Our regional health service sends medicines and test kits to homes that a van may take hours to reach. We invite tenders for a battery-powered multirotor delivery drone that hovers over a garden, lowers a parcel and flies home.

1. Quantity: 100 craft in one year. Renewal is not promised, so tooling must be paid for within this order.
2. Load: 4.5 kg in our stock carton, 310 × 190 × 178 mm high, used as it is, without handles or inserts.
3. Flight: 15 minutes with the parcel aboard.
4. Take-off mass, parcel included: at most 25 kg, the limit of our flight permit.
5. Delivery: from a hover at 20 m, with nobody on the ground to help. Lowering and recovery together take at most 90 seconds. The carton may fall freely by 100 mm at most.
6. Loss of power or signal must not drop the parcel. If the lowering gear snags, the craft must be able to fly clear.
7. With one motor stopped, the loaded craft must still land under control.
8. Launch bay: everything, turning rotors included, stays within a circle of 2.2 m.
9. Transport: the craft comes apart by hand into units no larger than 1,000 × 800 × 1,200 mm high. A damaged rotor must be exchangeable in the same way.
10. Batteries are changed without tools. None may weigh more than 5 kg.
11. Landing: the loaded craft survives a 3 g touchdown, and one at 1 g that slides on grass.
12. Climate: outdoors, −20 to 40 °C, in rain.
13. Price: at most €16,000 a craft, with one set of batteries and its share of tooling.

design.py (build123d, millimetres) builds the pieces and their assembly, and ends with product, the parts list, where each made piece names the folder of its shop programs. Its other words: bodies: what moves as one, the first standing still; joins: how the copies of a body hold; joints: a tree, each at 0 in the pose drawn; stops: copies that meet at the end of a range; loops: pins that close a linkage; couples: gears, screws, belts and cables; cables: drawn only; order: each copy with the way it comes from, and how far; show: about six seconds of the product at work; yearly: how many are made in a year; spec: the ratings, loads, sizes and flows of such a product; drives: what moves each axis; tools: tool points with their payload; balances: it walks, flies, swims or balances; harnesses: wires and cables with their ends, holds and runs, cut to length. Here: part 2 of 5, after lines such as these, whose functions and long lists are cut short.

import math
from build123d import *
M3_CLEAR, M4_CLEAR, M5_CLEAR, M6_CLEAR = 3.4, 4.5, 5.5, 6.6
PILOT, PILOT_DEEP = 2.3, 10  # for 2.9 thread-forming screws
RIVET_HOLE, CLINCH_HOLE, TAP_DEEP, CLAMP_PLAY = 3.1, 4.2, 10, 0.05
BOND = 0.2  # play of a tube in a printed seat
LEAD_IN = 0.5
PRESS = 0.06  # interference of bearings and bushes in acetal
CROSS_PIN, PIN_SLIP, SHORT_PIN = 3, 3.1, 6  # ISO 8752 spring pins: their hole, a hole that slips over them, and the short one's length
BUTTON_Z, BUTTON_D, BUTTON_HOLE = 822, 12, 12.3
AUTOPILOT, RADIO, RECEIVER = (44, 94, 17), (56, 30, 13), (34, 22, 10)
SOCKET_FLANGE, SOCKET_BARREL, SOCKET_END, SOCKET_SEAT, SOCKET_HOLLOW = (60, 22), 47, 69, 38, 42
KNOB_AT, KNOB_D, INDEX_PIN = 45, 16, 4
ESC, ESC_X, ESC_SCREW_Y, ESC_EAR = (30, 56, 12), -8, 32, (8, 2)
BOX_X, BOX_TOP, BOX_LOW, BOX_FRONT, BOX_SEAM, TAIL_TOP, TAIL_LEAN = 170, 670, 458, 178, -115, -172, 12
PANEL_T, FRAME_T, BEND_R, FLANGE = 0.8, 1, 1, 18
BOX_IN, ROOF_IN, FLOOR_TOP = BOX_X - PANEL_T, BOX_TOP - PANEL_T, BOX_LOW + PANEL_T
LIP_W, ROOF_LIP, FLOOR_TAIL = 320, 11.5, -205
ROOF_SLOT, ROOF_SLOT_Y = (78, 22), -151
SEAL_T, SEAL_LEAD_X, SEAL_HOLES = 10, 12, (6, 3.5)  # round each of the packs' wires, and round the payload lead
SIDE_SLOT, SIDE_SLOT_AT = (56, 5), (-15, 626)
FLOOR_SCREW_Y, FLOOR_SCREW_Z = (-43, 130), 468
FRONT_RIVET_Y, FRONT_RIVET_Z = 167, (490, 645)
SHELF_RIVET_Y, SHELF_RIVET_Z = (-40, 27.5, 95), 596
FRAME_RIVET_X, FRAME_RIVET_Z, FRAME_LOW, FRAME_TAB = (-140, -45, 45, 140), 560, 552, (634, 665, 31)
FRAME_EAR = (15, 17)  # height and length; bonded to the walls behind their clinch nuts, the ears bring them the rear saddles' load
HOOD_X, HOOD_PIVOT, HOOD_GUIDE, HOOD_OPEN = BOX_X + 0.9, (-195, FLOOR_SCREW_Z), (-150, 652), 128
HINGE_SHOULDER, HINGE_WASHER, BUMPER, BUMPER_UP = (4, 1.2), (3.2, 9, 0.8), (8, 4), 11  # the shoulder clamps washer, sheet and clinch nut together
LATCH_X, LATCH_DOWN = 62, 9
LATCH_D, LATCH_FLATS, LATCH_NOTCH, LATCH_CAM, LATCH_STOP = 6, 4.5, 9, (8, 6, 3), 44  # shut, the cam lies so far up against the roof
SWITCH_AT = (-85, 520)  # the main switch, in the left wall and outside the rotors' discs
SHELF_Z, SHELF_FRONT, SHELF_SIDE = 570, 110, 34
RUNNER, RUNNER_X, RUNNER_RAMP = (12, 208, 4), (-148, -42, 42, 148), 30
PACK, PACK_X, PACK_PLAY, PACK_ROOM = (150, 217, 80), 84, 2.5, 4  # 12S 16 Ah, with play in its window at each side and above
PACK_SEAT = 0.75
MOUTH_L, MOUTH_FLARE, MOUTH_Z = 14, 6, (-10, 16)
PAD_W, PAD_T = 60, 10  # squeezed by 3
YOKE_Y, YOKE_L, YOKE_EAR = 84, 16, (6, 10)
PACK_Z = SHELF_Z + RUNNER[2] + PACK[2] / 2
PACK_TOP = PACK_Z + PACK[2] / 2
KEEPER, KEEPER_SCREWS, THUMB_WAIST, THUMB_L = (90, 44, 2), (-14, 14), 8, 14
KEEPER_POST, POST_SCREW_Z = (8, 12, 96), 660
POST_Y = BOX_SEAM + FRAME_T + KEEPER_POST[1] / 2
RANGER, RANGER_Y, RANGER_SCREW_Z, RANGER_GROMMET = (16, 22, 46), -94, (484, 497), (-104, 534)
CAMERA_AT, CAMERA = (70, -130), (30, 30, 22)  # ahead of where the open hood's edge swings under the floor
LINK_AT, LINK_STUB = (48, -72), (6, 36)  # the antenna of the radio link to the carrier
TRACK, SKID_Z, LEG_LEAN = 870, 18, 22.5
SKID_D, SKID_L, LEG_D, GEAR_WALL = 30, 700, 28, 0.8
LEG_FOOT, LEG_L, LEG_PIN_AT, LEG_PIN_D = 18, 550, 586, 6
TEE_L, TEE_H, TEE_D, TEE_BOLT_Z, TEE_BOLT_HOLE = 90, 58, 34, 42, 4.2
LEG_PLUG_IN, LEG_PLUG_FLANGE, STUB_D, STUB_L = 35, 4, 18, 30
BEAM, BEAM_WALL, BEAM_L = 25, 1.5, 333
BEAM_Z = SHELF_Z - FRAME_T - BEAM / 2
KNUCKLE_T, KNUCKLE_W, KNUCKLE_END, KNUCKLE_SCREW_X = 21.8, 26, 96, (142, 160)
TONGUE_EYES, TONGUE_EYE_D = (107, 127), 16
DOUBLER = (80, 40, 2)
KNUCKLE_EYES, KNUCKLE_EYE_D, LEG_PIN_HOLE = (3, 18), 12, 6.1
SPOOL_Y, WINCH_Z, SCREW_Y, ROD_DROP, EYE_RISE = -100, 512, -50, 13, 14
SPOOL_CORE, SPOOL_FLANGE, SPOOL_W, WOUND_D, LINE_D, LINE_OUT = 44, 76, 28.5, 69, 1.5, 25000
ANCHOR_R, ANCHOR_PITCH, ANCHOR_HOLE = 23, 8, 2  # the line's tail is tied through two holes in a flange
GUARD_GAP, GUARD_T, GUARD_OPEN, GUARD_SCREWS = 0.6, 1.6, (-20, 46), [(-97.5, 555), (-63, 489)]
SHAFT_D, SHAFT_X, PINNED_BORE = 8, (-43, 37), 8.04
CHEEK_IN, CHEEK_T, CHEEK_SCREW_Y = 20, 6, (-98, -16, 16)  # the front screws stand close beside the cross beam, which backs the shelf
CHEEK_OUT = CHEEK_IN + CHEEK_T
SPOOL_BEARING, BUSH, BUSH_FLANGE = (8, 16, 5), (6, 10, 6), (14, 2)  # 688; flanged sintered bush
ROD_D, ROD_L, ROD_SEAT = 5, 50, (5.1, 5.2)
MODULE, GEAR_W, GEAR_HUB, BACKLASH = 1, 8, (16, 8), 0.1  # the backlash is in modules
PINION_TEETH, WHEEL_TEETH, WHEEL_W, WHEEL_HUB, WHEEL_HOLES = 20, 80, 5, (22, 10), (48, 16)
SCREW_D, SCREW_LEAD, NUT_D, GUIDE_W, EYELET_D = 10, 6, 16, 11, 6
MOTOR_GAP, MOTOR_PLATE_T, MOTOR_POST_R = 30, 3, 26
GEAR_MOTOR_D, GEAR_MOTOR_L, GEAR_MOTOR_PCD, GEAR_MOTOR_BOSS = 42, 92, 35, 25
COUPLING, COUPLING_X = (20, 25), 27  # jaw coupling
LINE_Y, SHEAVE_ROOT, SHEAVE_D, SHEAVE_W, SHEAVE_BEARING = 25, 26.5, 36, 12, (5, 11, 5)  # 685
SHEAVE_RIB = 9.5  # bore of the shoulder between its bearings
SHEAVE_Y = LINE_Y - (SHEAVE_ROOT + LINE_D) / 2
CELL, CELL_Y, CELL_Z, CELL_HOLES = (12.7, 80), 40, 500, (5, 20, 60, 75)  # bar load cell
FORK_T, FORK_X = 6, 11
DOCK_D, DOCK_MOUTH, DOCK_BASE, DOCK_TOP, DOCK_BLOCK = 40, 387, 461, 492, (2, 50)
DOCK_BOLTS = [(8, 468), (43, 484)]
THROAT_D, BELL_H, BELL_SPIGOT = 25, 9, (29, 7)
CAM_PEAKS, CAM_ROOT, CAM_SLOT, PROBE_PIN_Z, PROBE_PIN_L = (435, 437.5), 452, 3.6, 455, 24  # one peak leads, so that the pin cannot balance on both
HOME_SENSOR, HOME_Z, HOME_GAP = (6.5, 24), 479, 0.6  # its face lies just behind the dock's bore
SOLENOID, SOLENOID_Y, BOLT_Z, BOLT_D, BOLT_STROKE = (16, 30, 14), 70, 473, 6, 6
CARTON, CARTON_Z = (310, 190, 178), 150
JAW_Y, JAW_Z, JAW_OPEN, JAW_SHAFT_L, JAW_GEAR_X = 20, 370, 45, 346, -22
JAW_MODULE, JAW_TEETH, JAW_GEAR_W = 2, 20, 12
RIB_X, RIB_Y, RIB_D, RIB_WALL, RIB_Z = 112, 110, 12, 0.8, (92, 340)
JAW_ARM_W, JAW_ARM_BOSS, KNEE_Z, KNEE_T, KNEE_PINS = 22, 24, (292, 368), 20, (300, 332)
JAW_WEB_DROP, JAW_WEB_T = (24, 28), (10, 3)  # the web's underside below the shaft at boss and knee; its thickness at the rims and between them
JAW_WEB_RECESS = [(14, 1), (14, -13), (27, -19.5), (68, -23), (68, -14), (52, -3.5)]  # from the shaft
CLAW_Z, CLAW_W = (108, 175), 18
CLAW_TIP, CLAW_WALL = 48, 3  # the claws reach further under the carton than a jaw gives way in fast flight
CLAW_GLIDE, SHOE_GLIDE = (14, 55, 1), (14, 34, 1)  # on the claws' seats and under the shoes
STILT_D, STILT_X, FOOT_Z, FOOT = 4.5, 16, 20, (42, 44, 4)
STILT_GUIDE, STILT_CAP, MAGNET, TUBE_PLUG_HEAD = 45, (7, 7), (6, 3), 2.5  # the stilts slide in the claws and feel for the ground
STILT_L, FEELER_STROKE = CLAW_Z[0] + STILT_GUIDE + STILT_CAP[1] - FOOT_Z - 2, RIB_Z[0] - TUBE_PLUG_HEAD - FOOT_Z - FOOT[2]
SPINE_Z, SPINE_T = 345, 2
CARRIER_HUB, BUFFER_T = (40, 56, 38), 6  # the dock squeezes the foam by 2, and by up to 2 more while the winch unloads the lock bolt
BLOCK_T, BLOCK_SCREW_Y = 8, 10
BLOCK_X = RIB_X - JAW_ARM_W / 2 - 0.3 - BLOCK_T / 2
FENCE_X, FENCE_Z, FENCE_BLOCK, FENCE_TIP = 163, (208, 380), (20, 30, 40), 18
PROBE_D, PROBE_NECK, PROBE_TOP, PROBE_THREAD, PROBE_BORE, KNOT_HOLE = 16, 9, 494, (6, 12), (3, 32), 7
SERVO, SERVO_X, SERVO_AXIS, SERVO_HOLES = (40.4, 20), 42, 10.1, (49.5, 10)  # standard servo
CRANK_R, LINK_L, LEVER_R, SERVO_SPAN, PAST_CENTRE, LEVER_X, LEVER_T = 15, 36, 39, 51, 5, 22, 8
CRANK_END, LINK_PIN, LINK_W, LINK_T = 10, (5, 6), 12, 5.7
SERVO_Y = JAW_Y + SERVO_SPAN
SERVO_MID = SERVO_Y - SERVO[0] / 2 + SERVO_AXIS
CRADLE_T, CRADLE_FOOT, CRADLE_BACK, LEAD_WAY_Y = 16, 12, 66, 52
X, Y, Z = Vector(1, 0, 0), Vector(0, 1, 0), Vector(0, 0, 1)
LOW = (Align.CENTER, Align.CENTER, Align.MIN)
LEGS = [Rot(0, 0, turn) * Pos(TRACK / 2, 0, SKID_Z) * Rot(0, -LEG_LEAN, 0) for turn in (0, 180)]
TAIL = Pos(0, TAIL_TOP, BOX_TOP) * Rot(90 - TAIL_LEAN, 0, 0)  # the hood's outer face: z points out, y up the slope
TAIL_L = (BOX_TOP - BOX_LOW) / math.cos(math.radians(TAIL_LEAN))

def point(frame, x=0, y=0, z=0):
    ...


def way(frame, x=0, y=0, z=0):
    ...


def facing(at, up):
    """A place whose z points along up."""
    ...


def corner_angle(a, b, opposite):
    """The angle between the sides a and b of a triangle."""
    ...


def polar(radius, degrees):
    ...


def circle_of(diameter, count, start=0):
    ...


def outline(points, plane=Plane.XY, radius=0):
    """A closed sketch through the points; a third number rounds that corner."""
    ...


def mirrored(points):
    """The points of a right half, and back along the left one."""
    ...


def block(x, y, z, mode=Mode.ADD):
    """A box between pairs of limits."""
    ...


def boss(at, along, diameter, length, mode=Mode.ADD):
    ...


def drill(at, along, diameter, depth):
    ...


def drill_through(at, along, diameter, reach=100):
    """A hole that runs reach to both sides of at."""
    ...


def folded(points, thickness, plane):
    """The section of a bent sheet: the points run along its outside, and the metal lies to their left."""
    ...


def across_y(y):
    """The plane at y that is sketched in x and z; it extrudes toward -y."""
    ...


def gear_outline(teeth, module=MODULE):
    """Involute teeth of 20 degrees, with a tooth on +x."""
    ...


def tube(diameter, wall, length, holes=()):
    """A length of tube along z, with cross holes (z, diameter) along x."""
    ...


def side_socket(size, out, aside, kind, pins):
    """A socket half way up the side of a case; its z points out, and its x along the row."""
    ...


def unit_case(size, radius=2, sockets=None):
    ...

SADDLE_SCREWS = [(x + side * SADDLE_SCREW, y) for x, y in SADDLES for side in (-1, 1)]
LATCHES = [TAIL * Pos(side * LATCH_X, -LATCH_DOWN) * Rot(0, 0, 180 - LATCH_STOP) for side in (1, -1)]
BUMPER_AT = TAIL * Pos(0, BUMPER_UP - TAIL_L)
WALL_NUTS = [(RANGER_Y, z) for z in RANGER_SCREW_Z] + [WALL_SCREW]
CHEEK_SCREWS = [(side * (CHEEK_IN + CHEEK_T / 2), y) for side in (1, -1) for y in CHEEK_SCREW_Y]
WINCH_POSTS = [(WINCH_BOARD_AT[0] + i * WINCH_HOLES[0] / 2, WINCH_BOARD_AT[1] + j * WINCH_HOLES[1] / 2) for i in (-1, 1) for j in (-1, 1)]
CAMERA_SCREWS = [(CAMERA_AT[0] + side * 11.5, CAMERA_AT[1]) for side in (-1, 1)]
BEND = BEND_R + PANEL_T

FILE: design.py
def tail_line(down, inset=PANEL_T):
    """y and z of the place so far down the hood's slope and inside its face."""
    return point(TAIL, 0, -down, -inset)[1:]


def tail_y(z):
    lean = math.radians(TAIL_LEAN)
    return TAIL_TOP - (BOX_TOP - z) * math.tan(lean) + PANEL_T / math.cos(lean)


def make_box_shell():
    """Roof and sides; like the box's other panels it is drawn in the craft's frame."""
    with BuildPart() as shell:
        arch = [(BOX_X, BOX_LOW), (BOX_X, BOX_TOP), (-BOX_X, BOX_TOP), (-BOX_X, BOX_LOW)]
        extrude(folded(arch, PANEL_T, across_y(BOX_FRONT)), amount=BOX_FRONT - BOX_SEAM)
        lip = [(BOX_SEAM, BOX_TOP), (tail_y(BOX_TOP), BOX_TOP), tail_line(ROOF_LIP)]
        extrude(folded(lip, PANEL_T, Plane.YZ), amount=LIP_W / 2, both=True)
        block((BEND + 1 - BOX_X, BOX_X - BEND - 1), (tail_y(BOX_TOP) + BEND + 1, BOX_SEAM), (ROOF_IN, BOX_TOP))
        for y, z in [(y, SHELF_RIVET_Z) for y in SHELF_RIVET_Y] + [(FRONT_RIVET_Y, z) for z in FRONT_RIVET_Z]:
            drill_through((0, y, z), X, RIVET_HOLE, 200)
        for y in FLOOR_SCREW_Y:
            drill_through((0, y, FLOOR_SCREW_Z), X, M3_CLEAR + 0.4, 200)
        for x, y in SADDLE_SCREWS:
            drill_through((x, y, BOX_TOP), Z, M3_CLEAR + 0.4, 3)
        for y, z in WALL_NUTS:
            drill_through((BOX_X, y, z), X, CLINCH_HOLE, 3)
        drill_through((BOX_X, *RANGER_GROMMET), X, 10, 3)
        drill_through((-BOX_X, *SWITCH_AT), X, BUTTON_HOLE, 3)
        with BuildSketch(Plane(TAIL)), Locations((LATCH_X, -ROOF_LIP - 1), (-LATCH_X, -ROOF_LIP - 1)):
            SlotCenterToCenter(2 * (ROOF_LIP + 1 - LATCH_DOWN), LATCH_NOTCH, rotation=90)
        extrude(amount=-3 * PANEL_T, mode=Mode.SUBTRACT)
        with BuildSketch(Plane.YZ):
            with Locations((0, BEAM_Z)):
                Rectangle(KNUCKLE_T + 0.6, KNUCKLE_T + 0.6)
            with Locations(SIDE_SLOT_AT):
                SlotOverall(*SIDE_SLOT, rotation=90)
        extrude(amount=200, both=True, mode=Mode.SUBTRACT)
        with BuildSketch(Plane.XY.offset(ROOF_IN)), Locations((0, ROOF_SLOT_Y)):
            SlotOverall(*ROOF_SLOT)
        extrude(amount=PANEL_T, mode=Mode.SUBTRACT)
    return shell.part


def make_box_front():
    back, top, low = BOX_FRONT - FLANGE, ROOF_IN - BEND - 1, FLOOR_TOP
    with BuildPart() as front:
        plan = [(BOX_IN, back), (BOX_IN, BOX_FRONT), (-BOX_IN, BOX_FRONT), (-BOX_IN, back)]
        extrude(folded(plan, PANEL_T, Plane.XY.offset(low)), amount=top - low)
        extrude(folded([(BOX_FRONT, top), (BOX_FRONT, ROOF_IN), (back, ROOF_IN)], PANEL_T, Plane.YZ), amount=BOX_IN - BEND - 1, both=True)
        for z in FRONT_RIVET_Z:
            drill_through((0, FRONT_RIVET_Y, z), X, RIVET_HOLE, 200)
        for x, y in SADDLE_SCREWS:
            drill_through((x, y, ROOF_IN), Z, CLINCH_HOLE, 3)
        drill_through((0, BOX_FRONT, FLOOR_SCREW_Z), Y, M3_CLEAR + 0.4, 3)
    return front.part


def make_pack_frame():
    """The bulkhead behind the hood, with a window for each pack"""
    (tab_low, tab_high, tab_l), (ear_h, ear_l) = FRAME_TAB, FRAME_EAR
    web, half = BOX_SEAM + FRAME_T, BOX_IN - BEND_R - FRAME_T - 1
    with BuildPart() as frame:
        extrude(folded([(web, FRAME_LOW), (web, ROOF_IN), (web - FLANGE - 2, ROOF_IN)], FRAME_T, Plane.YZ), amount=half, both=True)
        tabs = [(BOX_IN, web - tab_l), (BOX_IN, web), (-BOX_IN, web), (-BOX_IN, web - tab_l)]
        extrude(folded(tabs, FRAME_T, Plane.XY.offset(tab_low)), amount=tab_high - tab_low)
        ears = [(-BOX_IN, BOX_SEAM + ear_l), (-BOX_IN, BOX_SEAM), (BOX_IN, BOX_SEAM), (BOX_IN, BOX_SEAM + ear_l)]
        extrude(folded(ears, FRAME_T, Plane.XY.offset(FRAME_LOW)), amount=ear_h)
        with BuildSketch(across_y(web)):
            with Locations(*[(side * PACK_X, PACK_Z + (PACK_ROOM - PACK_PLAY) / 2) for side in (1, -1)]):
                RectangleRounded(PACK[0] + 2 * PACK_PLAY, PACK[2] + PACK_PLAY + PACK_ROOM, 4)
            with Locations(*[(x, FRAME_RIVET_Z) for x in FRAME_RIVET_X]):
                Circle(RIVET_HOLE / 2)
            with Locations(*[(0, PACK_Z + z) for z in KEEPER_SCREWS]):
                Circle(M5_CLEAR / 2)
            with Locations((0, POST_SCREW_Z)):
                SlotOverall(M3_CLEAR + 1.4, M3_CLEAR, rotation=90)
        extrude(amount=FRAME_T, mode=Mode.SUBTRACT)
        for x, y in SADDLE_SCREWS:
            drill_through((x, y, ROOF_IN), Z, CLINCH_HOLE, 3)
    return frame.part


def make_pack_shelf():
    """Carries the packs on top and the winch below"""
    under, back = SHELF_Z - FRAME_T, BOX_SEAM + FRAME_T
    with BuildPart() as shelf:
        sides = [(-BOX_IN, SHELF_Z + SHELF_SIDE), (-BOX_IN, under), (BOX_IN, under), (BOX_IN, SHELF_Z + SHELF_SIDE)]
        extrude(folded(sides, FRAME_T, across_y(SHELF_FRONT - 4)), amount=SHELF_FRONT - 4 - SHELF_RIVET_Y[0] + 50)
        ends = [(back + FRAME_T, FRAME_LOW), (back + FRAME_T, under), (SHELF_FRONT, under), (SHELF_FRONT, SHELF_Z + FLANGE + 4)]
        extrude(folded(ends, FRAME_T, Plane.YZ), amount=LIP_W / 2, both=True)
        with BuildSketch(Plane.XY.offset(under)):
            with GridLocations(190, 112, 2, 2):
                RectangleRounded(88, 80, 10)
            with GridLocations(0, 118, 1, 2):
                RectangleRounded(26, 62, 10)
            with Locations(*CHEEK_SCREWS, (0, POST_Y)):
                Circle(M3_CLEAR / 2)
        extrude(amount=FRAME_T, mode=Mode.SUBTRACT)
        for y in SHELF_RIVET_Y:
            drill_through((0, y, SHELF_RIVET_Z), X, RIVET_HOLE, 200)
        for x in FRAME_RIVET_X:
            drill_through((x, back, FRAME_RIVET_Z), Y, RIVET_HOLE, 3)
    return shelf.part


def make_box_floor():
    front, rim = BOX_FRONT - PANEL_T, BOX_LOW + FLANGE
    with BuildPart() as floor:
        ends = [(FLOOR_TAIL, rim), (FLOOR_TAIL, BOX_LOW), (front, BOX_LOW), (front, rim)]
        extrude(folded(ends, PANEL_T, Plane.YZ), amount=BOX_IN - BEND - 1, both=True)
        sides = [(-BOX_IN, rim), (-BOX_IN, BOX_LOW), (BOX_IN, BOX_LOW), (BOX_IN, rim)]
        extrude(folded(sides, PANEL_T, across_y(BOX_FRONT - FLANGE - 1)), amount=BOX_FRONT - FLANGE - FLOOR_TAIL - 4)
        for y in (*FLOOR_SCREW_Y, HOOD_PIVOT[0]):
            drill_through((0, y, FLOOR_SCREW_Z), X, CLINCH_HOLE, 200)
        drill_through((0, front, FLOOR_SCREW_Z), Y, CLINCH_HOLE, 3)
        with BuildSketch(Plane.XY.offset(BOX_LOW)):
            with Locations((0, LINE_Y)):
                Circle(DOCK_D / 2 + 1.5)
            with Locations(CAMERA_AT):
                SlotOverall(CAMERA[1] - 2, 15, rotation=90)  # for lens and antenna
            with Locations(LINK_AT):
                Circle(LINK_STUB[0] / 2 + 1.5)
            with Locations(*WINCH_POSTS, *CAMERA_SCREWS):
                Circle(M3_CLEAR / 2)
            with Locations((0, 52)), GridLocations(204, 34, 2, 6):
                SlotOverall(100, 26)  # air for the packs and the winch
        extrude(amount=PANEL_T, mode=Mode.SUBTRACT)
    return floor.part


def make_tail_hood():
    """It swings down about its two lower screws when both latches are turned."""
    seam = BOX_SEAM - 0.5
    with BuildPart() as hood:
        square = Plane(point(TAIL), X, way(TAIL, y=1))
        extrude(folded([(-HOOD_X, 120), (-HOOD_X, 0), (HOOD_X, 0), (HOOD_X, 120)], PANEL_T, square), amount=300, both=True)
        top, low = [[tail_line(down, inset) for inset in (-1, BEND + 1)] for down in (0, TAIL_L - 0.6)]
        extrude(outline([*top, (seam, top[1][1], 2), (seam, low[1][1], 4), *low[::-1]], Plane.YZ), amount=200, both=True, mode=Mode.INTERSECT)
        drill_through((0, *HOOD_PIVOT), X, HINGE_SHOULDER[0] + 0.2, 200)
        drill_through((0, *HOOD_GUIDE), X, RIVET_HOLE, 200)
        for place, size in [(BUMPER_AT, 4), *[(latch, LATCH_D + 0.3) for latch in LATCHES]]:
            drill_through(point(place), way(TAIL, z=1), size, 3)
    return hood.part


def make_hood_guide():
    """Its rim slips behind the frame's tab and keeps the hood's side from flapping"""
    neck = HOOD_X - BOX_X + FRAME_T + 0.3
    return turned([(PILOT / 2, 0), (4, 0), (4, neck), (7, neck), (9, neck + 1.5), (9, neck + 3), (4, neck + 4.3), (PILOT / 2, neck + 4.3)])


def make_roof_seal():
    """Squeezed into the grommet; each lead is pushed into its hole through a slit, which the squeeze shuts"""
    with BuildPart() as seal:
        with BuildSketch():
            SlotOverall(ROOF_SLOT[0] - 2, ROOF_SLOT[1] - 2)
            Circle(SEAL_HOLES[1] / 2, mode=Mode.SUBTRACT)
            with GridLocations(2 * SEAL_LEAD_X, 0, 2, 1):
                SlotOverall(2 * SEAL_HOLES[0], SEAL_HOLES[0], rotation=90, mode=Mode.SUBTRACT)
            with GridLocations(SEAL_LEAD_X, 0, 3, 1):
                Rectangle(0.6, ROOF_SLOT[1], align=(Align.CENTER, Align.MIN), mode=Mode.SUBTRACT)
        extrude(amount=SEAL_T)
    return seal.part


def make_pack_runner():
    width, length, thick = RUNNER
    ramp = thick / math.tan(math.radians(RUNNER_RAMP))
    with BuildPart() as runner:
        extrude(outline([(-length / 2, 0), (length / 2, 0), (length / 2, thick), (ramp - length / 2, thick)], Plane.YZ), amount=width / 2, both=True)
    return runner.part


def make_pack_mouth():
    """A sill with two horns that leads the pack into its window; the origin is on the frame, level with the runners"""
    half, (low, high) = PACK[0] / 2 + PACK_SEAT, MOUTH_Z
    with BuildPart() as sill:
        block((-half - MOUTH_FLARE - 1.5, half + MOUTH_FLARE + 1.5), (-MOUTH_L, 0), (low, high))
        loft([outline(mirrored([(half + flare, -flare), (half + flare, high)]), across_y(y)) for y, flare in ((-MOUTH_L, MOUTH_FLARE), (-2, 0), (0, 0))],
             ruled=True, mode=Mode.SUBTRACT)
        extrude(outline([(-MOUTH_L, low), (-2, low), (-2, -3), (-MOUTH_L, -MOUTH_FLARE - 2)], Plane.YZ), amount=half - 4, both=True, mode=Mode.SUBTRACT)
    return sill.part


def make_pack_pad():
    return unit_case((PAD_W, FLANGE, PAD_T), 3)


def keeper_blank():
    with BuildPart() as blank:
        extrude(outline(mirrored([(9, -KEEPER[1] / 2), (KEEPER[0] / 2, -8), (KEEPER[0] / 2, 8), (9, KEEPER[1] / 2)]), radius=6), amount=KEEPER[2])
    return blank.part


def make_pack_keeper():
    """Its tapped holes keep the two waisted screws."""
    with BuildPart() as keeper:
        add(keeper_blank())
        with Locations(*[(0, z) for z in KEEPER_SCREWS]):
            Hole(4 / 2)
    return keeper.part


def make_keeper_post():
    """Stands between the packs and takes the keeper's pull to shelf and roof"""
    with BuildPart() as post:
        Box(*KEEPER_POST, align=LOW)
        for z in KEEPER_SCREWS:
            drill_through((0, 0, PACK_Z + z - SHELF_Z), Y, 4)
            drill((0, -KEEPER_POST[1] / 2, PACK_Z + z - SHELF_Z), Y, M4_CLEAR, THUMB_WAIST - KEEPER[2] - FRAME_T)
        drill_through((0, 0, POST_SCREW_Z - SHELF_Z), Y, 3)
        drill((0, 0, 0), Z, 3, TAP_DEEP)
    return post.part


def make_pack_yoke():
    """Hangs under the roof, leads the pack's nose in and holds it down and sideways; z = 0 is the pack's top"""
    rise, half, (ear, drop) = ROOF_IN - PACK_TOP, PACK[0] / 2 + PACK_SEAT, YOKE_EAR
    with BuildPart() as yoke:
        block((-half - ear, half + ear), (0, YOKE_L), (-drop, rise))
        loft([outline(mirrored([(half + flare, -drop), (half + flare, PACK_SEAT + 0.7 * flare)]), across_y(y)) for y, flare in ((0, ear - 2), (10, 0), (YOKE_L, 0))],
             ruled=True, mode=Mode.SUBTRACT)
        with BuildSketch(across_y(YOKE_L)), Locations((0, rise - 4.7)), GridLocations(40, 0, 4, 1):
            RectangleRounded(38, 6, 2)
        extrude(amount=YOKE_L, mode=Mode.SUBTRACT)
    return yoke.part


# ---------------------------------------------------------------- landing gear

LEG_TOP = LEG_FOOT + LEG_L
KNUCKLE_SEAT = LEG_TOP + LEG_PLUG_FLANGE
KNUCKLE_AT = Pos(BOX_X, 0, BEAM_Z)
LEG_IN_KNUCKLE = KNUCKLE_AT.inverse() * LEGS[0]


def make_cross_beam():
    """Takes the legs' bending straight through the box"""
    with BuildPart() as beam:
        Box(BEAM_L, BEAM, BEAM)
        Box(BEAM_L, BEAM - 2 * BEAM_WALL, BEAM - 2 * BEAM_WALL, mode=Mode.SUBTRACT)
        for x in KNUCKLE_SCREW_X:
            for side in (1, -1):
                drill((side * x, 0, 0), -Z, M4_CLEAR, BEAM)
    return beam.part


def make_leg_knuckle():
    half, end = KNUCKLE_T / 2, KNUCKLE_END - BOX_X
    eye = [point(LEG_IN_KNUCKLE, x * KNUCKLE_W / 2, 0, KNUCKLE_SEAT + z)[::2] for x, z in ((-1, 0), (1, 0), (1, STUB_L))]
    heel = eye[2][0] - (eye[2][1] - half) / math.tan(math.radians(LEG_LEAN))
    with BuildPart() as knuckle:
        extrude(outline([(end, -half, 2), (6, -half, 10), eye[0], eye[1], (*eye[2], 3), (heel, half, 10), (end, half, 2)], Plane.XZ), amount=half, both=True)
        drill(point(LEG_IN_KNUCKLE, z=KNUCKLE_SEAT), way(LEG_IN_KNUCKLE, z=1), STUB_D, STUB_L)
        drill_through(point(LEG_IN_KNUCKLE, z=LEG_PIN_AT), Y, LEG_PIN_HOLE)
        for x in KNUCKLE_EYES:
            drill_through((x, 0, 0), Y, KNUCKLE_EYE_D)
        for x in TONGUE_EYES:
            drill_through((x - BOX_X, 0, 0), Y, TONGUE_EYE_D)
        for x in KNUCKLE_SCREW_X:
            drill((x - BOX_X, 0, -half), Z, 4, TAP_DEEP)
    return knuckle.part


def make_knuckle_doubler():
    """Bonded inside the wall; its notch takes the leg's fore-and-aft moment from the knuckle's tongue"""
    (width, height, thick), notch = DOUBLER, KNUCKLE_T / 2 + 0.15
    with BuildPart() as doubler:
        extrude(outline(mirrored([(20, notch - height, 8), (width / 2, -8, 8), (width / 2, notch, 4), (notch, notch), (notch, -notch)])), amount=thick)
    return doubler.part


def leg_plug_outside():
    spigot, stub, top = LEG_D / 2 - GEAR_WALL - 0.05, STUB_D / 2 - 0.03, LEG_PLUG_FLANGE + STUB_L
    return [(-LEG_PLUG_IN, spigot - LEAD_IN), (LEAD_IN - LEG_PLUG_IN, spigot), (0, spigot), (0, LEG_D / 2), (LEG_PLUG_FLANGE, LEG_D / 2),
            (LEG_PLUG_FLANGE, stub), (top - 1, stub), (top, stub - 1)]


def leg_plug_inside():
    return [(-2, 0), (-2, 11), (-LEG_PLUG_IN, 11)]


def make_leg_plug():
    with BuildPart() as plug:
        revolve(outline(leg_plug_outside() + [(LEG_PLUG_FLANGE + STUB_L, 0)] + leg_plug_inside()), Axis.X)
        drill_through((LEG_PIN_AT - LEG_TOP, 0, 0), Y, LEG_PIN_HOLE)
    return plug.part


def make_leg_tube():
    return tube(LEG_D, GEAR_WALL, LEG_L, [(TEE_BOLT_Z - LEG_FOOT, TEE_BOLT_HOLE)])


def make_skid():
    return tube(SKID_D, GEAR_WALL, SKID_L)


def make_skid_tee():
    with BuildPart() as tee:
        boss((0, -TEE_L / 2, 0), Y, TEE_D + 1, TEE_L)
        boss((0, 0, 0), Z, TEE_D, TEE_H)
        extrude(outline(mirrored([(TEE_L / 2 - 1, 0), (TEE_L / 2 - 1, 24, 6), (TEE_D / 2 - 1, TEE_H - 1)]), Plane.YZ), amount=5, both=True)
        for side in (1, -1):
            extrude(outline([(side * 19, 20), (side * 39, 20), (side * 19, 44)], Plane.YZ, 2), amount=6, both=True, mode=Mode.SUBTRACT)
        boss((-TEE_D / 2 - 0.5, 0, TEE_BOLT_Z), X, 11, TEE_D + 1)
        drill_through((0, 0, 0), Y, SKID_D + BOND)
        drill((0, 0, LEG_FOOT), Z, LEG_D + BOND, TEE_H)
        drill_through((0, 0, TEE_BOLT_Z), X, M4_CLEAR)
    return tee.part


# ---------------------------------------------------------------- winch

MOTOR_POSTS = circle_of(2 * MOTOR_POST_R, 3)
CHEEK_TOP = SHELF_Z - FRAME_T


def winch_cheek(side):
    """A bulkhead, drawn at its height in the craft; x = 0 is its inner face."""
    notch, seat = BEAM / 2 + 0.1, BEAM_Z - BEAM / 2
    edge = [(-120, 483, 5), (-120, 540, 5), (-105, 552, 5), (-105, CHEEK_TOP), (-notch, CHEEK_TOP), (-notch, seat), (notch, seat),
            (notch, CHEEK_TOP), (29, CHEEK_TOP), (DOCK_BLOCK[1], 500, 10), (DOCK_BLOCK[1], DOCK_BASE, 5), (0, DOCK_BASE, 5), (-56, 483, 10)]
    windows = [[(-90, 524), (-90, 562), (-30, 562), (-30, 540), (-44, 524)], [(-39, 485), (-39, 516), (-22, 534), (31, 534), (43, 494), (0, 494), (0, 469)]]
    with BuildPart() as cheek:
        extrude(outline(edge, Plane.YZ), amount=side * CHEEK_T)
        for window in windows:
            extrude(outline(window, Plane.YZ, 4), amount=side * CHEEK_T, mode=Mode.SUBTRACT)
        for y in (1.6 - notch, notch - 1.6):
            drill_through((0, y, seat + 1.6), X, 5)  # reliefs for the beam's corners
        drill((0, SPOOL_Y, WINCH_Z), side * X, SPOOL_BEARING[1] - PRESS, SPOOL_BEARING[2])
        drill_through((0, SPOOL_Y, WINCH_Z), X, SPOOL_BEARING[1] - 2)
        drill_through((0, SCREW_Y, WINCH_Z), X, BUSH[1] - PRESS)
        drill((0, SCREW_Y, WINCH_Z), side * X, BUSH_FLANGE[0] + 0.5, BUSH_FLANGE[1])
        drill((0, SCREW_Y, WINCH_Z - ROD_DROP), side * X, *ROD_SEAT)
        for y, z in DOCK_BOLTS:
            drill_through((0, y, z), X, M4_CLEAR)
        for y in CHEEK_SCREW_Y:
            drill((side * CHEEK_T / 2, y, CHEEK_TOP), -Z, PILOT, PILOT_DEEP)
        if side > 0:
            with Locations(*[facing((0, SPOOL_Y + y, WINCH_Z + z), -X) for y, z in MOTOR_POSTS]):
                CounterSinkHole(M4_CLEAR / 2, 4.5, CHEEK_T, 90)
            for y, z in GUARD_SCREWS:
                drill_through((0, y, z), X, M3_CLEAR)
    return cheek.part


def make_motor_cheek():
    return winch_cheek(1)


def make_gear_cheek():
    return winch_cheek(-1)


def make_winch_motor_plate():
    with BuildPart() as plate:
        with BuildSketch() as plan:
            Circle(GEAR_MOTOR_D / 2 + 2)
            with Locations(*MOTOR_POSTS):
                Circle(6.5)
            fillet([v for v in plan.vertices() if Vector(v).length < MOTOR_POST_R], 6)
            Circle(GEAR_MOTOR_BOSS / 2 + 0.15, mode=Mode.SUBTRACT)
            with Locations(*MOTOR_POSTS, *circle_of(GEAR_MOTOR_PCD, 4, 45)):
                Circle(M4_CLEAR / 2, mode=Mode.SUBTRACT)
        extrude(amount=MOTOR_PLATE_T)
    return plate.part


def spool_outside():
    hub, flange = CHEEK_IN - 0.2, SPOOL_W / 2 + 3
    right = [(SPOOL_W / 2, SPOOL_CORE / 2), (SPOOL_W / 2, SPOOL_FLANGE / 2), (flange, SPOOL_FLANGE / 2), (flange, 5.5), (hub, 5.5)]
    return [(-x, r) for x, r in reversed(right)] + right


def make_spool():
    with BuildPart() as spool:
        edge = spool_outside()
        revolve(outline(edge + [(edge[-1][0], PINNED_BORE / 2), (edge[0][0], PINNED_BORE / 2)]), Axis.X)
        drill_through((0, 0, 0), Z, CROSS_PIN)
        for side in (1, -1):
            drill((SPOOL_W / 2, ANCHOR_R, side * ANCHOR_PITCH / 2), X, ANCHOR_HOLE, 4)
    return spool.part


def make_spool_guard():
    """Closes round both flanges by less than the line's width, so that slack turns stay on the drum; the origin is the spool's centre."""
    inner, length = SPOOL_FLANGE / 2 + GUARD_GAP, 2 * CHEEK_IN - 0.5
    screws = [(y - SPOOL_Y, z - WINCH_Z) for y, z in GUARD_SCREWS]
    with BuildPart() as guard:
        with BuildSketch(Plane.YZ.offset(CHEEK_IN)):
            Circle(inner + GUARD_T)
            with Locations(*screws):
                Circle(4.5)
            Circle(inner, mode=Mode.SUBTRACT)
            Polygon((0, 0), *[polar(SPOOL_FLANGE, turn) for turn in GUARD_OPEN], align=None, mode=Mode.SUBTRACT)
        extrude(amount=-length)
        for y, z in screws:
            drill((CHEEK_IN, y, z), -X, PILOT, PILOT_DEEP)
    return guard.part


PINION_X = -CHEEK_OUT - 1  # the gears' inner face; their hubs point to -x
GEAR_PIN, JAW_GEAR_PIN, WHEEL_SCREW_Z = GEAR_W + GEAR_HUB[1] / 2, JAW_GEAR_W + GEAR_HUB[1] / 2, WHEEL_W + WHEEL_HUB[1] / 2


def make_spool_shaft():
    with BuildPart() as shaft:
        boss((SHAFT_X[0], 0, 0), X, SHAFT_D, SHAFT_X[1] - SHAFT_X[0])
        chamfer(shaft.edges().filter_by(GeomType.CIRCLE), LEAD_IN)
        block((COUPLING_X, SHAFT_X[1]), (-5, 5), (SHAFT_D / 2 - 1, SHAFT_D), Mode.SUBTRACT)
        for x in (0, PINION_X - GEAR_PIN):
            drill_through((x, 0, 0), Z, CROSS_PIN)
    return shaft.part


def pinned_gear(teeth, width, module=MODULE):
    with BuildPart() as gear:
        extrude(gear_outline(teeth, module), amount=width)
        boss((0, 0, width), Z, *GEAR_HUB)
        Hole(PINNED_BORE / 2)
        drill_through((0, 0, width + GEAR_HUB[1] / 2), X.rotate(Axis.Z, 90 / teeth), CROSS_PIN)  # a quarter pitch off a tooth, so that two like gears mesh
    return gear.part


def make_spool_pinion():
    return pinned_gear(PINION_TEETH, GEAR_W)


def make_jaw_gear():
    return pinned_gear(JAW_TEETH, JAW_GEAR_W, JAW_MODULE)


def make_traverse_gear():
    with BuildPart() as wheel:
        extrude(gear_outline(WHEEL_TEETH), amount=WHEEL_W)
        boss((0, 0, WHEEL_W), Z, *WHEEL_HUB)
        Hole(BUSH[0] / 2)
        with PolarLocations(WHEEL_HOLES[0] / 2, 6):
            Hole(WHEEL_HOLES[1] / 2)
        drill((0, 0, WHEEL_SCREW_Z), X, 4, WHEEL_HUB[0])
    return wheel.part


def make_line_guide():
    """Rides on the reversing screw's nut and on the rod; z is the screw's axis."""
    with BuildPart() as guide:
        with BuildSketch():
            add(outline(mirrored([(6, -ROD_DROP - 6), (11, -5), (11, 5), (6, 11), (6, EYE_RISE + 6)]), radius=3))
            Circle(NUT_D / 2 + 0.1, mode=Mode.SUBTRACT)
            with Locations((0, -ROD_DROP)):
                SlotOverall(ROD_D + 1.4, ROD_D + 0.4, rotation=90, mode=Mode.SUBTRACT)
        extrude(amount=GUIDE_W / 2, both=True)
        drill_through((0, EYE_RISE, 0), X, EYELET_D + BOND)
    return guide.part


def sheave_outside():
    right = [(1.5, SHEAVE_ROOT / 2), (SHEAVE_W / 2 - 1, SHEAVE_D / 2), (SHEAVE_W / 2, SHEAVE_D / 2)]
    return [(-x, r) for x, r in reversed(right)] + right


def make_sheave():
    with BuildPart() as sheave:
        revolve(outline(sheave_outside() + [(side * SHEAVE_W / 2, SHEAVE_RIB / 2) for side in (1, -1)]), Axis.X)
        for side in (1, -1):
            drill((side * SHEAVE_W / 2, 0, 0), -side * X, SHEAVE_BEARING[1] - PRESS, SHEAVE_BEARING[2])
    return sheave.part


def make_sheave_fork():
    """Screwed on the load cell's free end; its hood keeps a slack line in the groove. The origin is the sheave's centre."""
    seat, near, gap = CELL_Z + CELL[0] - WINCH_Z, CELL_Y - SHEAVE_Y - 2, SHEAVE_W / 2 + 1
    far, hood = CELL_Y - SHEAVE_Y + CELL_HOLES[1] + 6, SHEAVE_D / 2 + 0.7
    edge = [(-8, -8, 7), (10, -8, 5), (far, seat - 4), (far, seat + 12, 3), (hood + 1, seat + 12), (10, hood + 3, 8), (-8, hood + 3, 1)]
    with BuildPart() as fork:
        extrude(outline(edge, Plane.YZ), amount=FORK_X, both=True)
        block((-gap, gap), (-10, near), (-20, seat + 12), Mode.SUBTRACT)
        block((-gap, gap), (-10, 0), (0, hood), Mode.SUBTRACT)
        drill_through((0, 0, 0), X, 2 * hood, gap)
        block((-gap, gap), (near, far), (-20, seat), Mode.SUBTRACT)
        block((-gap, gap), (near, far), (seat + FORK_T, 20), Mode.SUBTRACT)
        for side in (1, -1):
            boss((side * SHEAVE_W / 2, 0, 0), side * X, 7, 2)
        drill_through((0, 0, 0), X, 5.2)
        for hole in CELL_HOLES[:2]:
            drill_through((0, CELL_Y - SHEAVE_Y + hole, 0), Z, M4_CLEAR)
    return fork.part


def cam_tooth(heading, peak):
    """A tooth with two helical flanks, which turn the probe's pin toward the slots."""
    levels = []
    for k in range(5):
        half, z = 2 + 20.5 * k, peak + (CAM_ROOT - peak) * k / 4 - DOCK_MOUTH
        corners = [polar(6, heading - half), *[polar(16, heading + half * j / 3) for j in (-3, -1, 1, 3)], polar(6, heading + half)]
        levels.append(outline(corners, Plane.XY.offset(z)))
    return loft(levels, mode=Mode.PRIVATE)


def make_dock():
    """Turns the carrier's probe square and guides it to the lock bolt, and carries solenoid and load cell; the origin is the middle of the bell's mouth."""
    base, top, bore = DOCK_BASE - DOCK_MOUTH, DOCK_TOP - DOCK_MOUTH, PROBE_D / 2 + 0.5
    near, far, end = DOCK_BLOCK[0] - LINE_Y, DOCK_BLOCK[1] - LINE_Y, CELL_Y + CELL[1] + 2 - LINE_Y
    bed, peak, root = BOLT_Z - SOLENOID[2] / 2 - DOCK_MOUTH, CAM_PEAKS[0] - DOCK_MOUTH, CAM_ROOT - DOCK_MOUTH
    with BuildPart() as dock:
        block((-CHEEK_IN, CHEEK_IN), (near, far), (base, top))
        block((-13, 13), (far, end), (base, top - 4))
        block((-9, 9), (end - 28, end), (base, CELL_Z - DOCK_MOUTH))
        block((-9, 9), (far, end - 28), (bed, top), Mode.SUBTRACT)
        block((-9, 9), (far, end), (bed, bed + SOLENOID[2] + 2), Mode.SUBTRACT)  # the solenoid slides in from the front
        boss((0, 0, BELL_H), Z, DOCK_D - 0.5, base - BELL_H)
        drill((0, 0, BELL_H), Z, BELL_SPIGOT[0] + BOND, BELL_SPIGOT[1] + BOND)
        drill((0, 0, 0), Z, THROAT_D + 0.4, root)
        for heading, z in zip((90, 270), CAM_PEAKS):
            add(cam_tooth(heading, z))
        revolve(outline([(0, peak - 4), (THROAT_D / 2, peak - 4), (bore, peak + 4), (bore, top), (0, top)], Plane.XZ), Axis.Z, mode=Mode.SUBTRACT)
        block((-THROAT_D / 2 - 0.5, THROAT_D / 2 + 0.5), (-CAM_SLOT / 2, CAM_SLOT / 2), (root - 4, PROBE_PIN_Z + 6 - DOCK_MOUTH), Mode.SUBTRACT)
        drill((0, 0, BOLT_Z - DOCK_MOUTH), Y, BOLT_D + 0.3, far)
        drill((0, 0, HOME_Z - DOCK_MOUTH), -Y, HOME_SENSOR[0] + BOND, -near)
        for y, z in DOCK_BOLTS:
            drill_through((0, y - LINE_Y, z - DOCK_MOUTH), X, M4_CLEAR)
        for y in (-7.5, 7.5):
            drill((0, SOLENOID_Y - LINE_Y + y, base), Z, M3_CLEAR, bed - base)
        for hole in CELL_HOLES[2:]:
            drill((0, CELL_Y - LINE_Y + hole, base), Z, M4_CLEAR, 50)
            drill((0, CELL_Y - LINE_Y + hole, base), Z, 10, CELL_Z - DOCK_BASE - FORK_T)
    return dock.part


def make_dock_bell():
    """The fairlead where the line leaves the craft: its flare runs out to the rim, and leaves the probe no flat to catch under."""
    throat, rim, (spigot, length) = THROAT_D / 2, DOCK_D / 2, BELL_SPIGOT
    with BuildPart() as bell:
        with BuildSketch(Plane.XZ):
            with BuildLine():
                Polyline((rim, 0), (rim, BELL_H), (spigot / 2, BELL_H), (spigot / 2, BELL_H + length), (throat, BELL_H + length), (throat, rim - throat))
                CenterArc((rim, rim - throat), rim - throat, 180, 90)
            make_face()
        revolve(axis=Axis.Z)
    return bell.part


# ---------------------------------------------------------------- parcel carrier

HUB_SCREWS = [(0, -JAW_Y), (0, JAW_Y), (SERVO_X + CRADLE_T / 2, SERVO_Y)]
SPINE_SCREWS = HUB_SCREWS + [(i * x, j * BLOCK_SCREW_Y) for x in (BLOCK_X, FENCE_X) for i in (-1, 1) for j in (-1, 1)]
SERVO_EARS = [(SERVO_MID + i * SERVO_HOLES[0] / 2, JAW_Z + j * SERVO_HOLES[1] / 2) for i in (-1, 1) for j in (-1, 1)]
HUB_TOP = SPINE_Z + CARRIER_HUB[2]
JAW_PINS = [JAW_SHAFT_L / 2 + x for x in (-RIB_X, JAW_GEAR_X - JAW_GEAR_PIN, LEVER_X + LEVER_T / 2, RIB_X)]
# The linkage as it is shut, in degrees from +y toward +z and in y and z from the front shaft
CRANK_SHUT = -corner_angle(SERVO_SPAN, LINK_L - CRANK_R, LEVER_R) - PAST_CENTRE
CRANK_PIN = Vector(SERVO_SPAN, 0) + Vector(*polar(CRANK_R, CRANK_SHUT))

LEVER_SHUT = math.degrees(math.atan2(CRANK_PIN.Y, CRANK_PIN.X)) + corner_angle(CRANK_PIN.length, LEVER_R, LINK_L)
LEVER_PIN = Vector(*polar(LEVER_R, LEVER_SHUT))
SERVO_TURN = 175
SEAT_SLOPE = math.degrees(math.atan2(CARTON[1] / 2 - JAW_Y, JAW_Z - CARTON_Z))
CLAW_SEAT = Pos(0, CARTON[1] / 2 - RIB_Y, CARTON_Z - CLAW_Z[0]) * Rot(SEAT_SLOPE, 0, 0) * Pos(0, 0, -CLAW_GLIDE[2])  # under the carton's edge
SEAT_REACH = (CARTON[1] / 2 - CLAW_TIP) / math.cos(math.radians(SEAT_SLOPE))


def make_carrier_spine():
    end, half = FENCE_X + FENCE_BLOCK[0] / 2, FENCE_BLOCK[1] / 2
    edge = [(end, -half), (end, half), (104, half), (98, 28), (72, 28), (72, 62), (60, 90), (22, 90), (-8, 62), (-30, 28), (-98, 28), (-104, half),
            (-end, half), (-end, -half), (-104, -half), (-98, -28), (-24, -28), (-17, -66), (45, -66), (52, -28), (98, -28), (104, -half)]
    with BuildPart() as spine:
        extrude(outline(edge, radius=3), amount=SPINE_T)
        with BuildSketch():
            with Locations((56, 0)):
                RectangleRounded(62, 34, 8)
            with Locations((-35, 0)):
                RectangleRounded(20, 34, 8)
            with Locations((-128, 0), (128, 0)):
                SlotOverall(42, 14)
            Circle(M6_CLEAR / 2)
            with Locations((FENCE_X, 0), (-FENCE_X, 0)):
                Circle(RIB_D / 2 + 0.3)
            with Locations(*SPINE_SCREWS):
                Circle(M3_CLEAR / 2)
        extrude(amount=SPINE_T, mode=Mode.SUBTRACT)
    return spine.part


def make_carrier_hub():
    """Holds the probe, both jaw shafts, the servo and the crank's stop, so that the forces of the linkage stay within one piece."""
    rise, half, top, pilot = JAW_Z - SPINE_Z, SERVO_HOLES[0] / 2 + 4, CARRIER_HUB[2], THROAT_D / 2 - 0.4
    foot = [(-8, JAW_Y), (CARRIER_HUB[0] / 2, JAW_Y), (SERVO_X, SERVO_MID - half), (SERVO_X, CRADLE_BACK), (8, CRADLE_BACK, 6), (-8, 44, 6)]
    with BuildPart() as hub:
        Box(*CARRIER_HUB, align=LOW)
        fillet(hub.edges().filter_by(Axis.X).group_by(Axis.Z)[-1], 7)
        revolve(outline([(0, top), (pilot, top), (pilot, top + 15), (PROBE_D / 2 + 1, top + 23), (0, top + 23)], Plane.XZ), Axis.Z)  # steadies it in the dock's throat
        extrude(outline(foot), amount=CRADLE_FOOT)
        block((LEVER_X + 1, SERVO_X), (CRADLE_BACK, SERVO_MID + half - 4), (0, rise + CRANK_PIN.Y - CRANK_END / 2))  # the stop
        block((SERVO_X, SERVO_X + CRADLE_T), (SERVO_MID - half, SERVO_MID + half), (0, rise + SERVO[1] / 2))
        with Locations((SERVO_X + CRADLE_T / 2, SERVO_MID, rise)):
            Box(CRADLE_T, SERVO[0] + 0.6, SERVO[1] + 0.6, mode=Mode.SUBTRACT)
        block((-10, SERVO_X + CRADLE_T), (LEAD_WAY_Y - 5, LEAD_WAY_Y + 5), (0, 6), Mode.SUBTRACT)  # for the servo's lead
        for y, z in SERVO_EARS:
            drill((SERVO_X, y, z - SPINE_Z), X, PILOT, CRADLE_T)
        for side in (1, -1):
            drill_through((0, side * JAW_Y, rise), X, SHAFT_D + 0.3)
            block((side * 13, side * CARRIER_HUB[0] / 2), (-12, 12), (4, top - 4), Mode.SUBTRACT)
        for x, y in HUB_SCREWS:
            drill((x, y, 0), Z, PILOT, PILOT_DEEP)
        drill_through((0, 0, 0), Z, PROBE_D + BOND)
    return hub.part


def crank_outline(hub, reach, end, turn=0):
    with BuildSketch() as sketch:
        Circle(hub / 2)
        with Locations(polar(reach / 2, turn)):
            SlotCenterToCenter(reach, end, rotation=turn)
        fillet([v for v in sketch.vertices() if abs(Vector(v).length - hub / 2) < 0.01 and abs(abs(Vector(v).dot(Vector(*polar(1, turn + 90)))) - end / 2) < 0.01], 5)
    return sketch.sketch


def make_jaw_lever():
    """Pinned on the front shaft, which is z; its pin stands upright like the others when the jaws are shut"""
    with BuildPart() as lever:
        extrude(crank_outline(GEAR_HUB[0], LEVER_R, CRANK_END, LEVER_SHUT), amount=LEVER_T)
        Hole(PINNED_BORE / 2)
        with Locations(LEVER_PIN):
            Hole(4 / 2)
        drill_through((0, 0, LEVER_T / 2), Y, CROSS_PIN)
    return lever.part


def make_jaw_link():
    with BuildPart() as link:
        with BuildSketch(), Locations((LINK_L / 2, 0)):
            SlotCenterToCenter(LINK_L, LINK_W)
        extrude(amount=LINK_T / 2, both=True)
        with Locations((0, 0), (LINK_L, 0)):
            Hole(LINK_PIN[0] / 2 + 0.1)
    return link.part


def make_shaft_block():
    with BuildPart() as support:
        rise = JAW_Z - SPINE_Z
        extrude(outline(mirrored([(15, 0), (JAW_Y + 8, rise - 4, 6), (JAW_Y + 8, rise + 8, 7)]), Plane.YZ), amount=BLOCK_T / 2, both=True)
        drill_through((0, 0, 19), X, 17)
        for side in (1, -1):
            drill_through((0, side * JAW_Y, rise), X, SHAFT_D + 0.3)
            drill((0, side * BLOCK_SCREW_Y, 0), Z, PILOT, PILOT_DEEP)
    return support.part


def make_fence_block():
    """The jaw shafts' ends run in its ears and brace it."""
    with BuildPart() as holder:
        Box(*FENCE_BLOCK, align=LOW)
        fillet(holder.edges().filter_by(Axis.Z), 6)
        chamfer(holder.edges().group_by(Axis.Z)[-1], 2)
        with BuildSketch(Plane.YZ), Locations((0, JAW_Z - SPINE_Z)):
            SlotCenterToCenter(2 * JAW_Y, SHAFT_D + 7)
        extrude(amount=FENCE_BLOCK[0] / 2, both=True)
        drill((0, 0, 0), Z, RIB_D + BOND, FENCE_Z[1] - SPINE_Z)
        for side in (1, -1):
            drill_through((0, side * JAW_Y, JAW_Z - SPINE_Z), X, SHAFT_D + 0.4)
            drill((0, side * BLOCK_SCREW_Y, 0), Z, PILOT, PILOT_DEEP)
    return holder.part


def probe_outside():
    r, neck, head, top = PROBE_D / 2, PROBE_NECK / 2, BOLT_Z + BOLT_D / 2 + 0.3 - SPINE_Z, PROBE_TOP - SPINE_Z
    return [(0, r), (head - 9, r), (head - 9, neck), (head, neck), (head, r), (head + 2, r), (top, 2)]


def make_docking_probe():
    """Stands on the spine. The line comes down its middle and is knotted in the cross hole; the lock bolt lies under its cone"""
    top = PROBE_TOP - SPINE_Z
    with BuildPart() as probe:
        revolve(outline([(0, 0), *probe_outside(), (top, 0)]), Axis.X)
        drill((0, 0, 0), X, *PROBE_THREAD)
        drill((top, 0, 0), -X, *PROBE_BORE)
        drill_through((top - PROBE_BORE[1], 0, 0), Z, KNOT_HOLE)
        drill_through((PROBE_PIN_Z - SPINE_Z, 0, 0), Y, CROSS_PIN)
    return probe.part


def make_dock_buffer():
    with BuildPart() as buffer:
        Cylinder(DOCK_D / 2, BUFFER_T, align=LOW)
        Hole(THROAT_D / 2 + 0.5)
    return buffer.part


def make_jaw_shaft():
    with BuildPart() as shaft:
        Cylinder(SHAFT_D / 2, JAW_SHAFT_L, align=LOW)
        chamfer(shaft.edges().filter_by(GeomType.CIRCLE), LEAD_IN)
        for z in JAW_PINS:
            drill_through((0, 0, z), X, CROSS_PIN)
    return shaft.part


def make_jaw_arm():
    """From the shaft, at the origin, out to the knee that holds the rib."""
    out, low, high = RIB_Y - JAW_Y, KNEE_Z[0] - JAW_Z, KNEE_Z[1] - JAW_Z
    with BuildPart() as arm:
        with BuildSketch(Plane.XY.offset(low)), Locations((0, out)):
            RectangleRounded(JAW_ARM_W, KNEE_T, 5)
        extrude(amount=high - low)
        chamfer(arm.edges().group_by(Axis.Z)[-1], 3)
        boss((-JAW_ARM_W / 2, 0, 0), X, JAW_ARM_BOSS, JAW_ARM_W)
        web = [(0, 7), (0, -11), (JAW_ARM_BOSS, -JAW_WEB_DROP[0], 20), (out - KNEE_T, -JAW_WEB_DROP[1], 10), (out, -40), (out, high - 1)]
        extrude(outline(web, Plane.YZ), amount=JAW_WEB_T[0] / 2, both=True)
        for side in (1, -1):
            extrude(outline(JAW_WEB_RECESS, Plane.YZ.offset(side * JAW_WEB_T[1] / 2), 3), amount=side * JAW_WEB_T[0], mode=Mode.SUBTRACT)
        drill_through((0, 0, 0), X, SHAFT_D + BOND)
        drill_through((0, 0, 0), Z, CROSS_PIN, JAW_ARM_BOSS)
        drill((0, out, low), Z, RIB_D + BOND, RIB_Z[1] - KNEE_Z[0])
        for z in KNEE_PINS:
            drill_through((0, out, z - JAW_Z), X, CROSS_PIN)
        # The feeler's lead leaves the rib through the web and comes out on its back
        extrude(outline([(out - 4, RIB_Z[1] - JAW_Z - 1), (out + 4, RIB_Z[1] - JAW_Z - 1), (out + 4, -17, 8), (out - 19, -3), (out - 19, 5), (out - 44, 5),
                         (out - 4, -21, 4)], Plane.YZ), amount=2.5, both=True, mode=Mode.SUBTRACT)
    return arm.part


def make_jaw_rib():
    return tube(RIB_D, RIB_WALL, RIB_Z[1] - RIB_Z[0], [(z - RIB_Z[0], PIN_SLIP) for z in KNEE_PINS])


def make_fence_rod():
    return tube(RIB_D, RIB_WALL, FENCE_Z[1] - FENCE_Z[0])


def make_fence_tip():
    """Leads the carton in between the fences."""
    spigot = RIB_D / 2 - RIB_WALL - BOND / 2
    return turned([(0, -FENCE_TIP), (1.4, -FENCE_TIP, 1), (RIB_D / 2, -1), (RIB_D / 2, 0), (spigot, 0), (spigot, 9), (spigot - 1, 10), (0, 10)])


def make_claw():
    """Its seat is square to the line to the jaw's shaft, so the parcel neither opens the jaw nor is lifted by it."""
    height = CLAW_Z[1] - CLAW_Z[0]
    root, tip = [point(CLAW_SEAT, y=y)[1:] for y in (12, -SEAT_REACH)]
    with BuildPart() as claw:
        with BuildSketch():
            RectangleRounded(JAW_ARM_W, 18, 5)
            SlotCenterToCenter(2 * STILT_X, STILT_CAP[0] + 3.4)
        extrude(amount=height)
        extrude(outline([(0, 1), root, tip, (tip[0], tip[1] - 3), (-10, 1)], Plane.YZ), amount=CLAW_W / 2, both=True)
        hollow = [point(CLAW_SEAT, y=y, z=-CLAW_WALL)[1:] for y in (0, CLAW_WALL - SEAT_REACH)]  # the wedge is open below
        extrude(outline([*hollow, (hollow[1][0], 0), (hollow[0][0], 0)], Plane.YZ), amount=CLAW_W / 2 - CLAW_WALL, both=True, mode=Mode.SUBTRACT)
        drill_through((0, 0, 0), Z, RIB_D + BOND)
        for side in (1, -1):
            drill((side * STILT_X, 0, 0), Z, STILT_D + 0.5, STILT_GUIDE)
            drill((side * STILT_X, 0, STILT_GUIDE), Z, STILT_CAP[0] + 1, height)
    return claw.part


def make_stilt_cap():
    (diameter, length), bore = STILT_CAP, (STILT_D + BOND) / 2
    return turned([(bore, 0), (diameter / 2 - 0.3, 0), (diameter / 2, 1), (diameter / 2, length + 1.2, 1), (0, length + 1.2), (0, length), (bore, length)])


def make_stilt():
    return tube(STILT_D, 0, STILT_L)


def make_stilt_shoe():
    with BuildPart() as shoe:
        extrude(outline(mirrored([(FOOT[0] / 2, -6), (FOOT[0] / 2, 6), (7, FOOT[1] - 6)]), radius=4), amount=FOOT[2])
        for side in (1, -1):
            boss((side * STILT_X, 0, 0), Z, 8, 9)
            drill((side * STILT_X, 0, 2), Z, STILT_D + BOND, 9)
        drill((0, 0, 0), Z, MAGNET[0] + BOND, MAGNET[1])
    return shoe.part


# ---------------------------------------------------------------- bought units

AUTOPILOT_SOCKETS = {name: side_socket(AUTOPILOT, out, aside, "JST GH", pins) for name, out, aside, pins in [
    ("power", X, -6, 6), ("backup", X, 9, 8), ("right satellite", X, -22, 4), ("radio", X, 26, 5), ("outputs", -X, 0, 12), ("left satellite", -X, 22, 4), ("receiver", -Y, -11, 3), ("button", -Y, 11, 2)]}
RADIO_SOCKETS = {"serial": side_socket(RADIO, X, 0, "JST GH", 5)}
RECEIVER_SOCKETS = {"serial": side_socket(RECEIVER, -X, 0, "JST GH", 3)}
CAMERA_SOCKETS = {"supply": side_socket(CAMERA, -X, 0, "JST GH", 3)}
LINK_SOCKETS = {"serial": side_socket(RECEIVER, -X, 0, "JST GH", 6)}
CARRIER_SOCKETS = {name: side_socket(RECEIVER, out, aside, kind, pins) for name, out, aside, kind, pins in [
    ("battery", -Y, 9, "Dupont", 2), ("servo", Y, -9, "Dupont", 3), ("front feeler", Y, 8, "JST GH", 2), ("rear feeler", -Y, -8, "JST GH", 2)]}
ESC_SOCKETS = {"supply": side_socket(ESC, -X, 0, "XT60", 2), "throttle": side_socket(ESC, -X, 13, "JST GH", 2), "motor": side_socket(ESC, X, 0, "MR60", 3)}


def turned(points):
    """A round part from its half section (radius, z)."""
    with BuildPart() as part:
        revolve(outline(points, Plane.XZ), Axis.Z)
    return part.part


def make_index_plunger():
    """z = 0 is the wall of the socket's bore."""
    with BuildPart() as plunger:
        revolve(outline([(0, -3.5), (INDEX_PIN / 2, -3.5), (INDEX_PIN / 2, 0.2), (4, 0.2), (4, 7), (2.5, 7), (2.5, 12), (0, 12)], Plane.XZ), Axis.Z)
        with BuildSketch(Plane.XY.offset((SOCKET_BARREL - SOCKET_SEAT) / 2)):
            RegularPolygon(5, 6, major_radius=False)
        extrude(amount=3)
        with Locations((0, 0, 17)):
            Sphere(KNOB_D / 2)
    return plunger.part


def make_autopilot():
    with BuildPart() as autopilot:
        add(unit_case(AUTOPILOT, 3, AUTOPILOT_SOCKETS))
        add(Pos(0, 0, AUTOPILOT[2]) * unit_case((38.4, 38.4, 15), 3))
    return autopilot.part


def make_motor_controller():
    with BuildPart() as controller:
        add(unit_case(ESC, sockets=ESC_SOCKETS))
        for y in (-3.6, 3.6):
            boss((-ESC[0] / 2, y, ESC[2] / 2), X, 4, 9)  # the XT60's pins
        with BuildSketch(Plane.XY.offset(ESC[2])):
            SlotCenterToCenter(2 * ESC_SCREW_Y, ESC_EAR[0], rotation=90)
            with Locations((0, ESC_SCREW_Y), (0, -ESC_SCREW_Y)):
                Circle(M3_CLEAR / 2, mode=Mode.SUBTRACT)
        extrude(amount=-ESC_EAR[1])
    return controller.part


def make_link_radio():
    with BuildPart() as radio:
        add(unit_case(RECEIVER, sockets=LINK_SOCKETS))
        boss((0, 0, 0), -Z, *LINK_STUB)
        fillet(radio.edges().group_by(Axis.Z)[0], 2)
    return radio.part
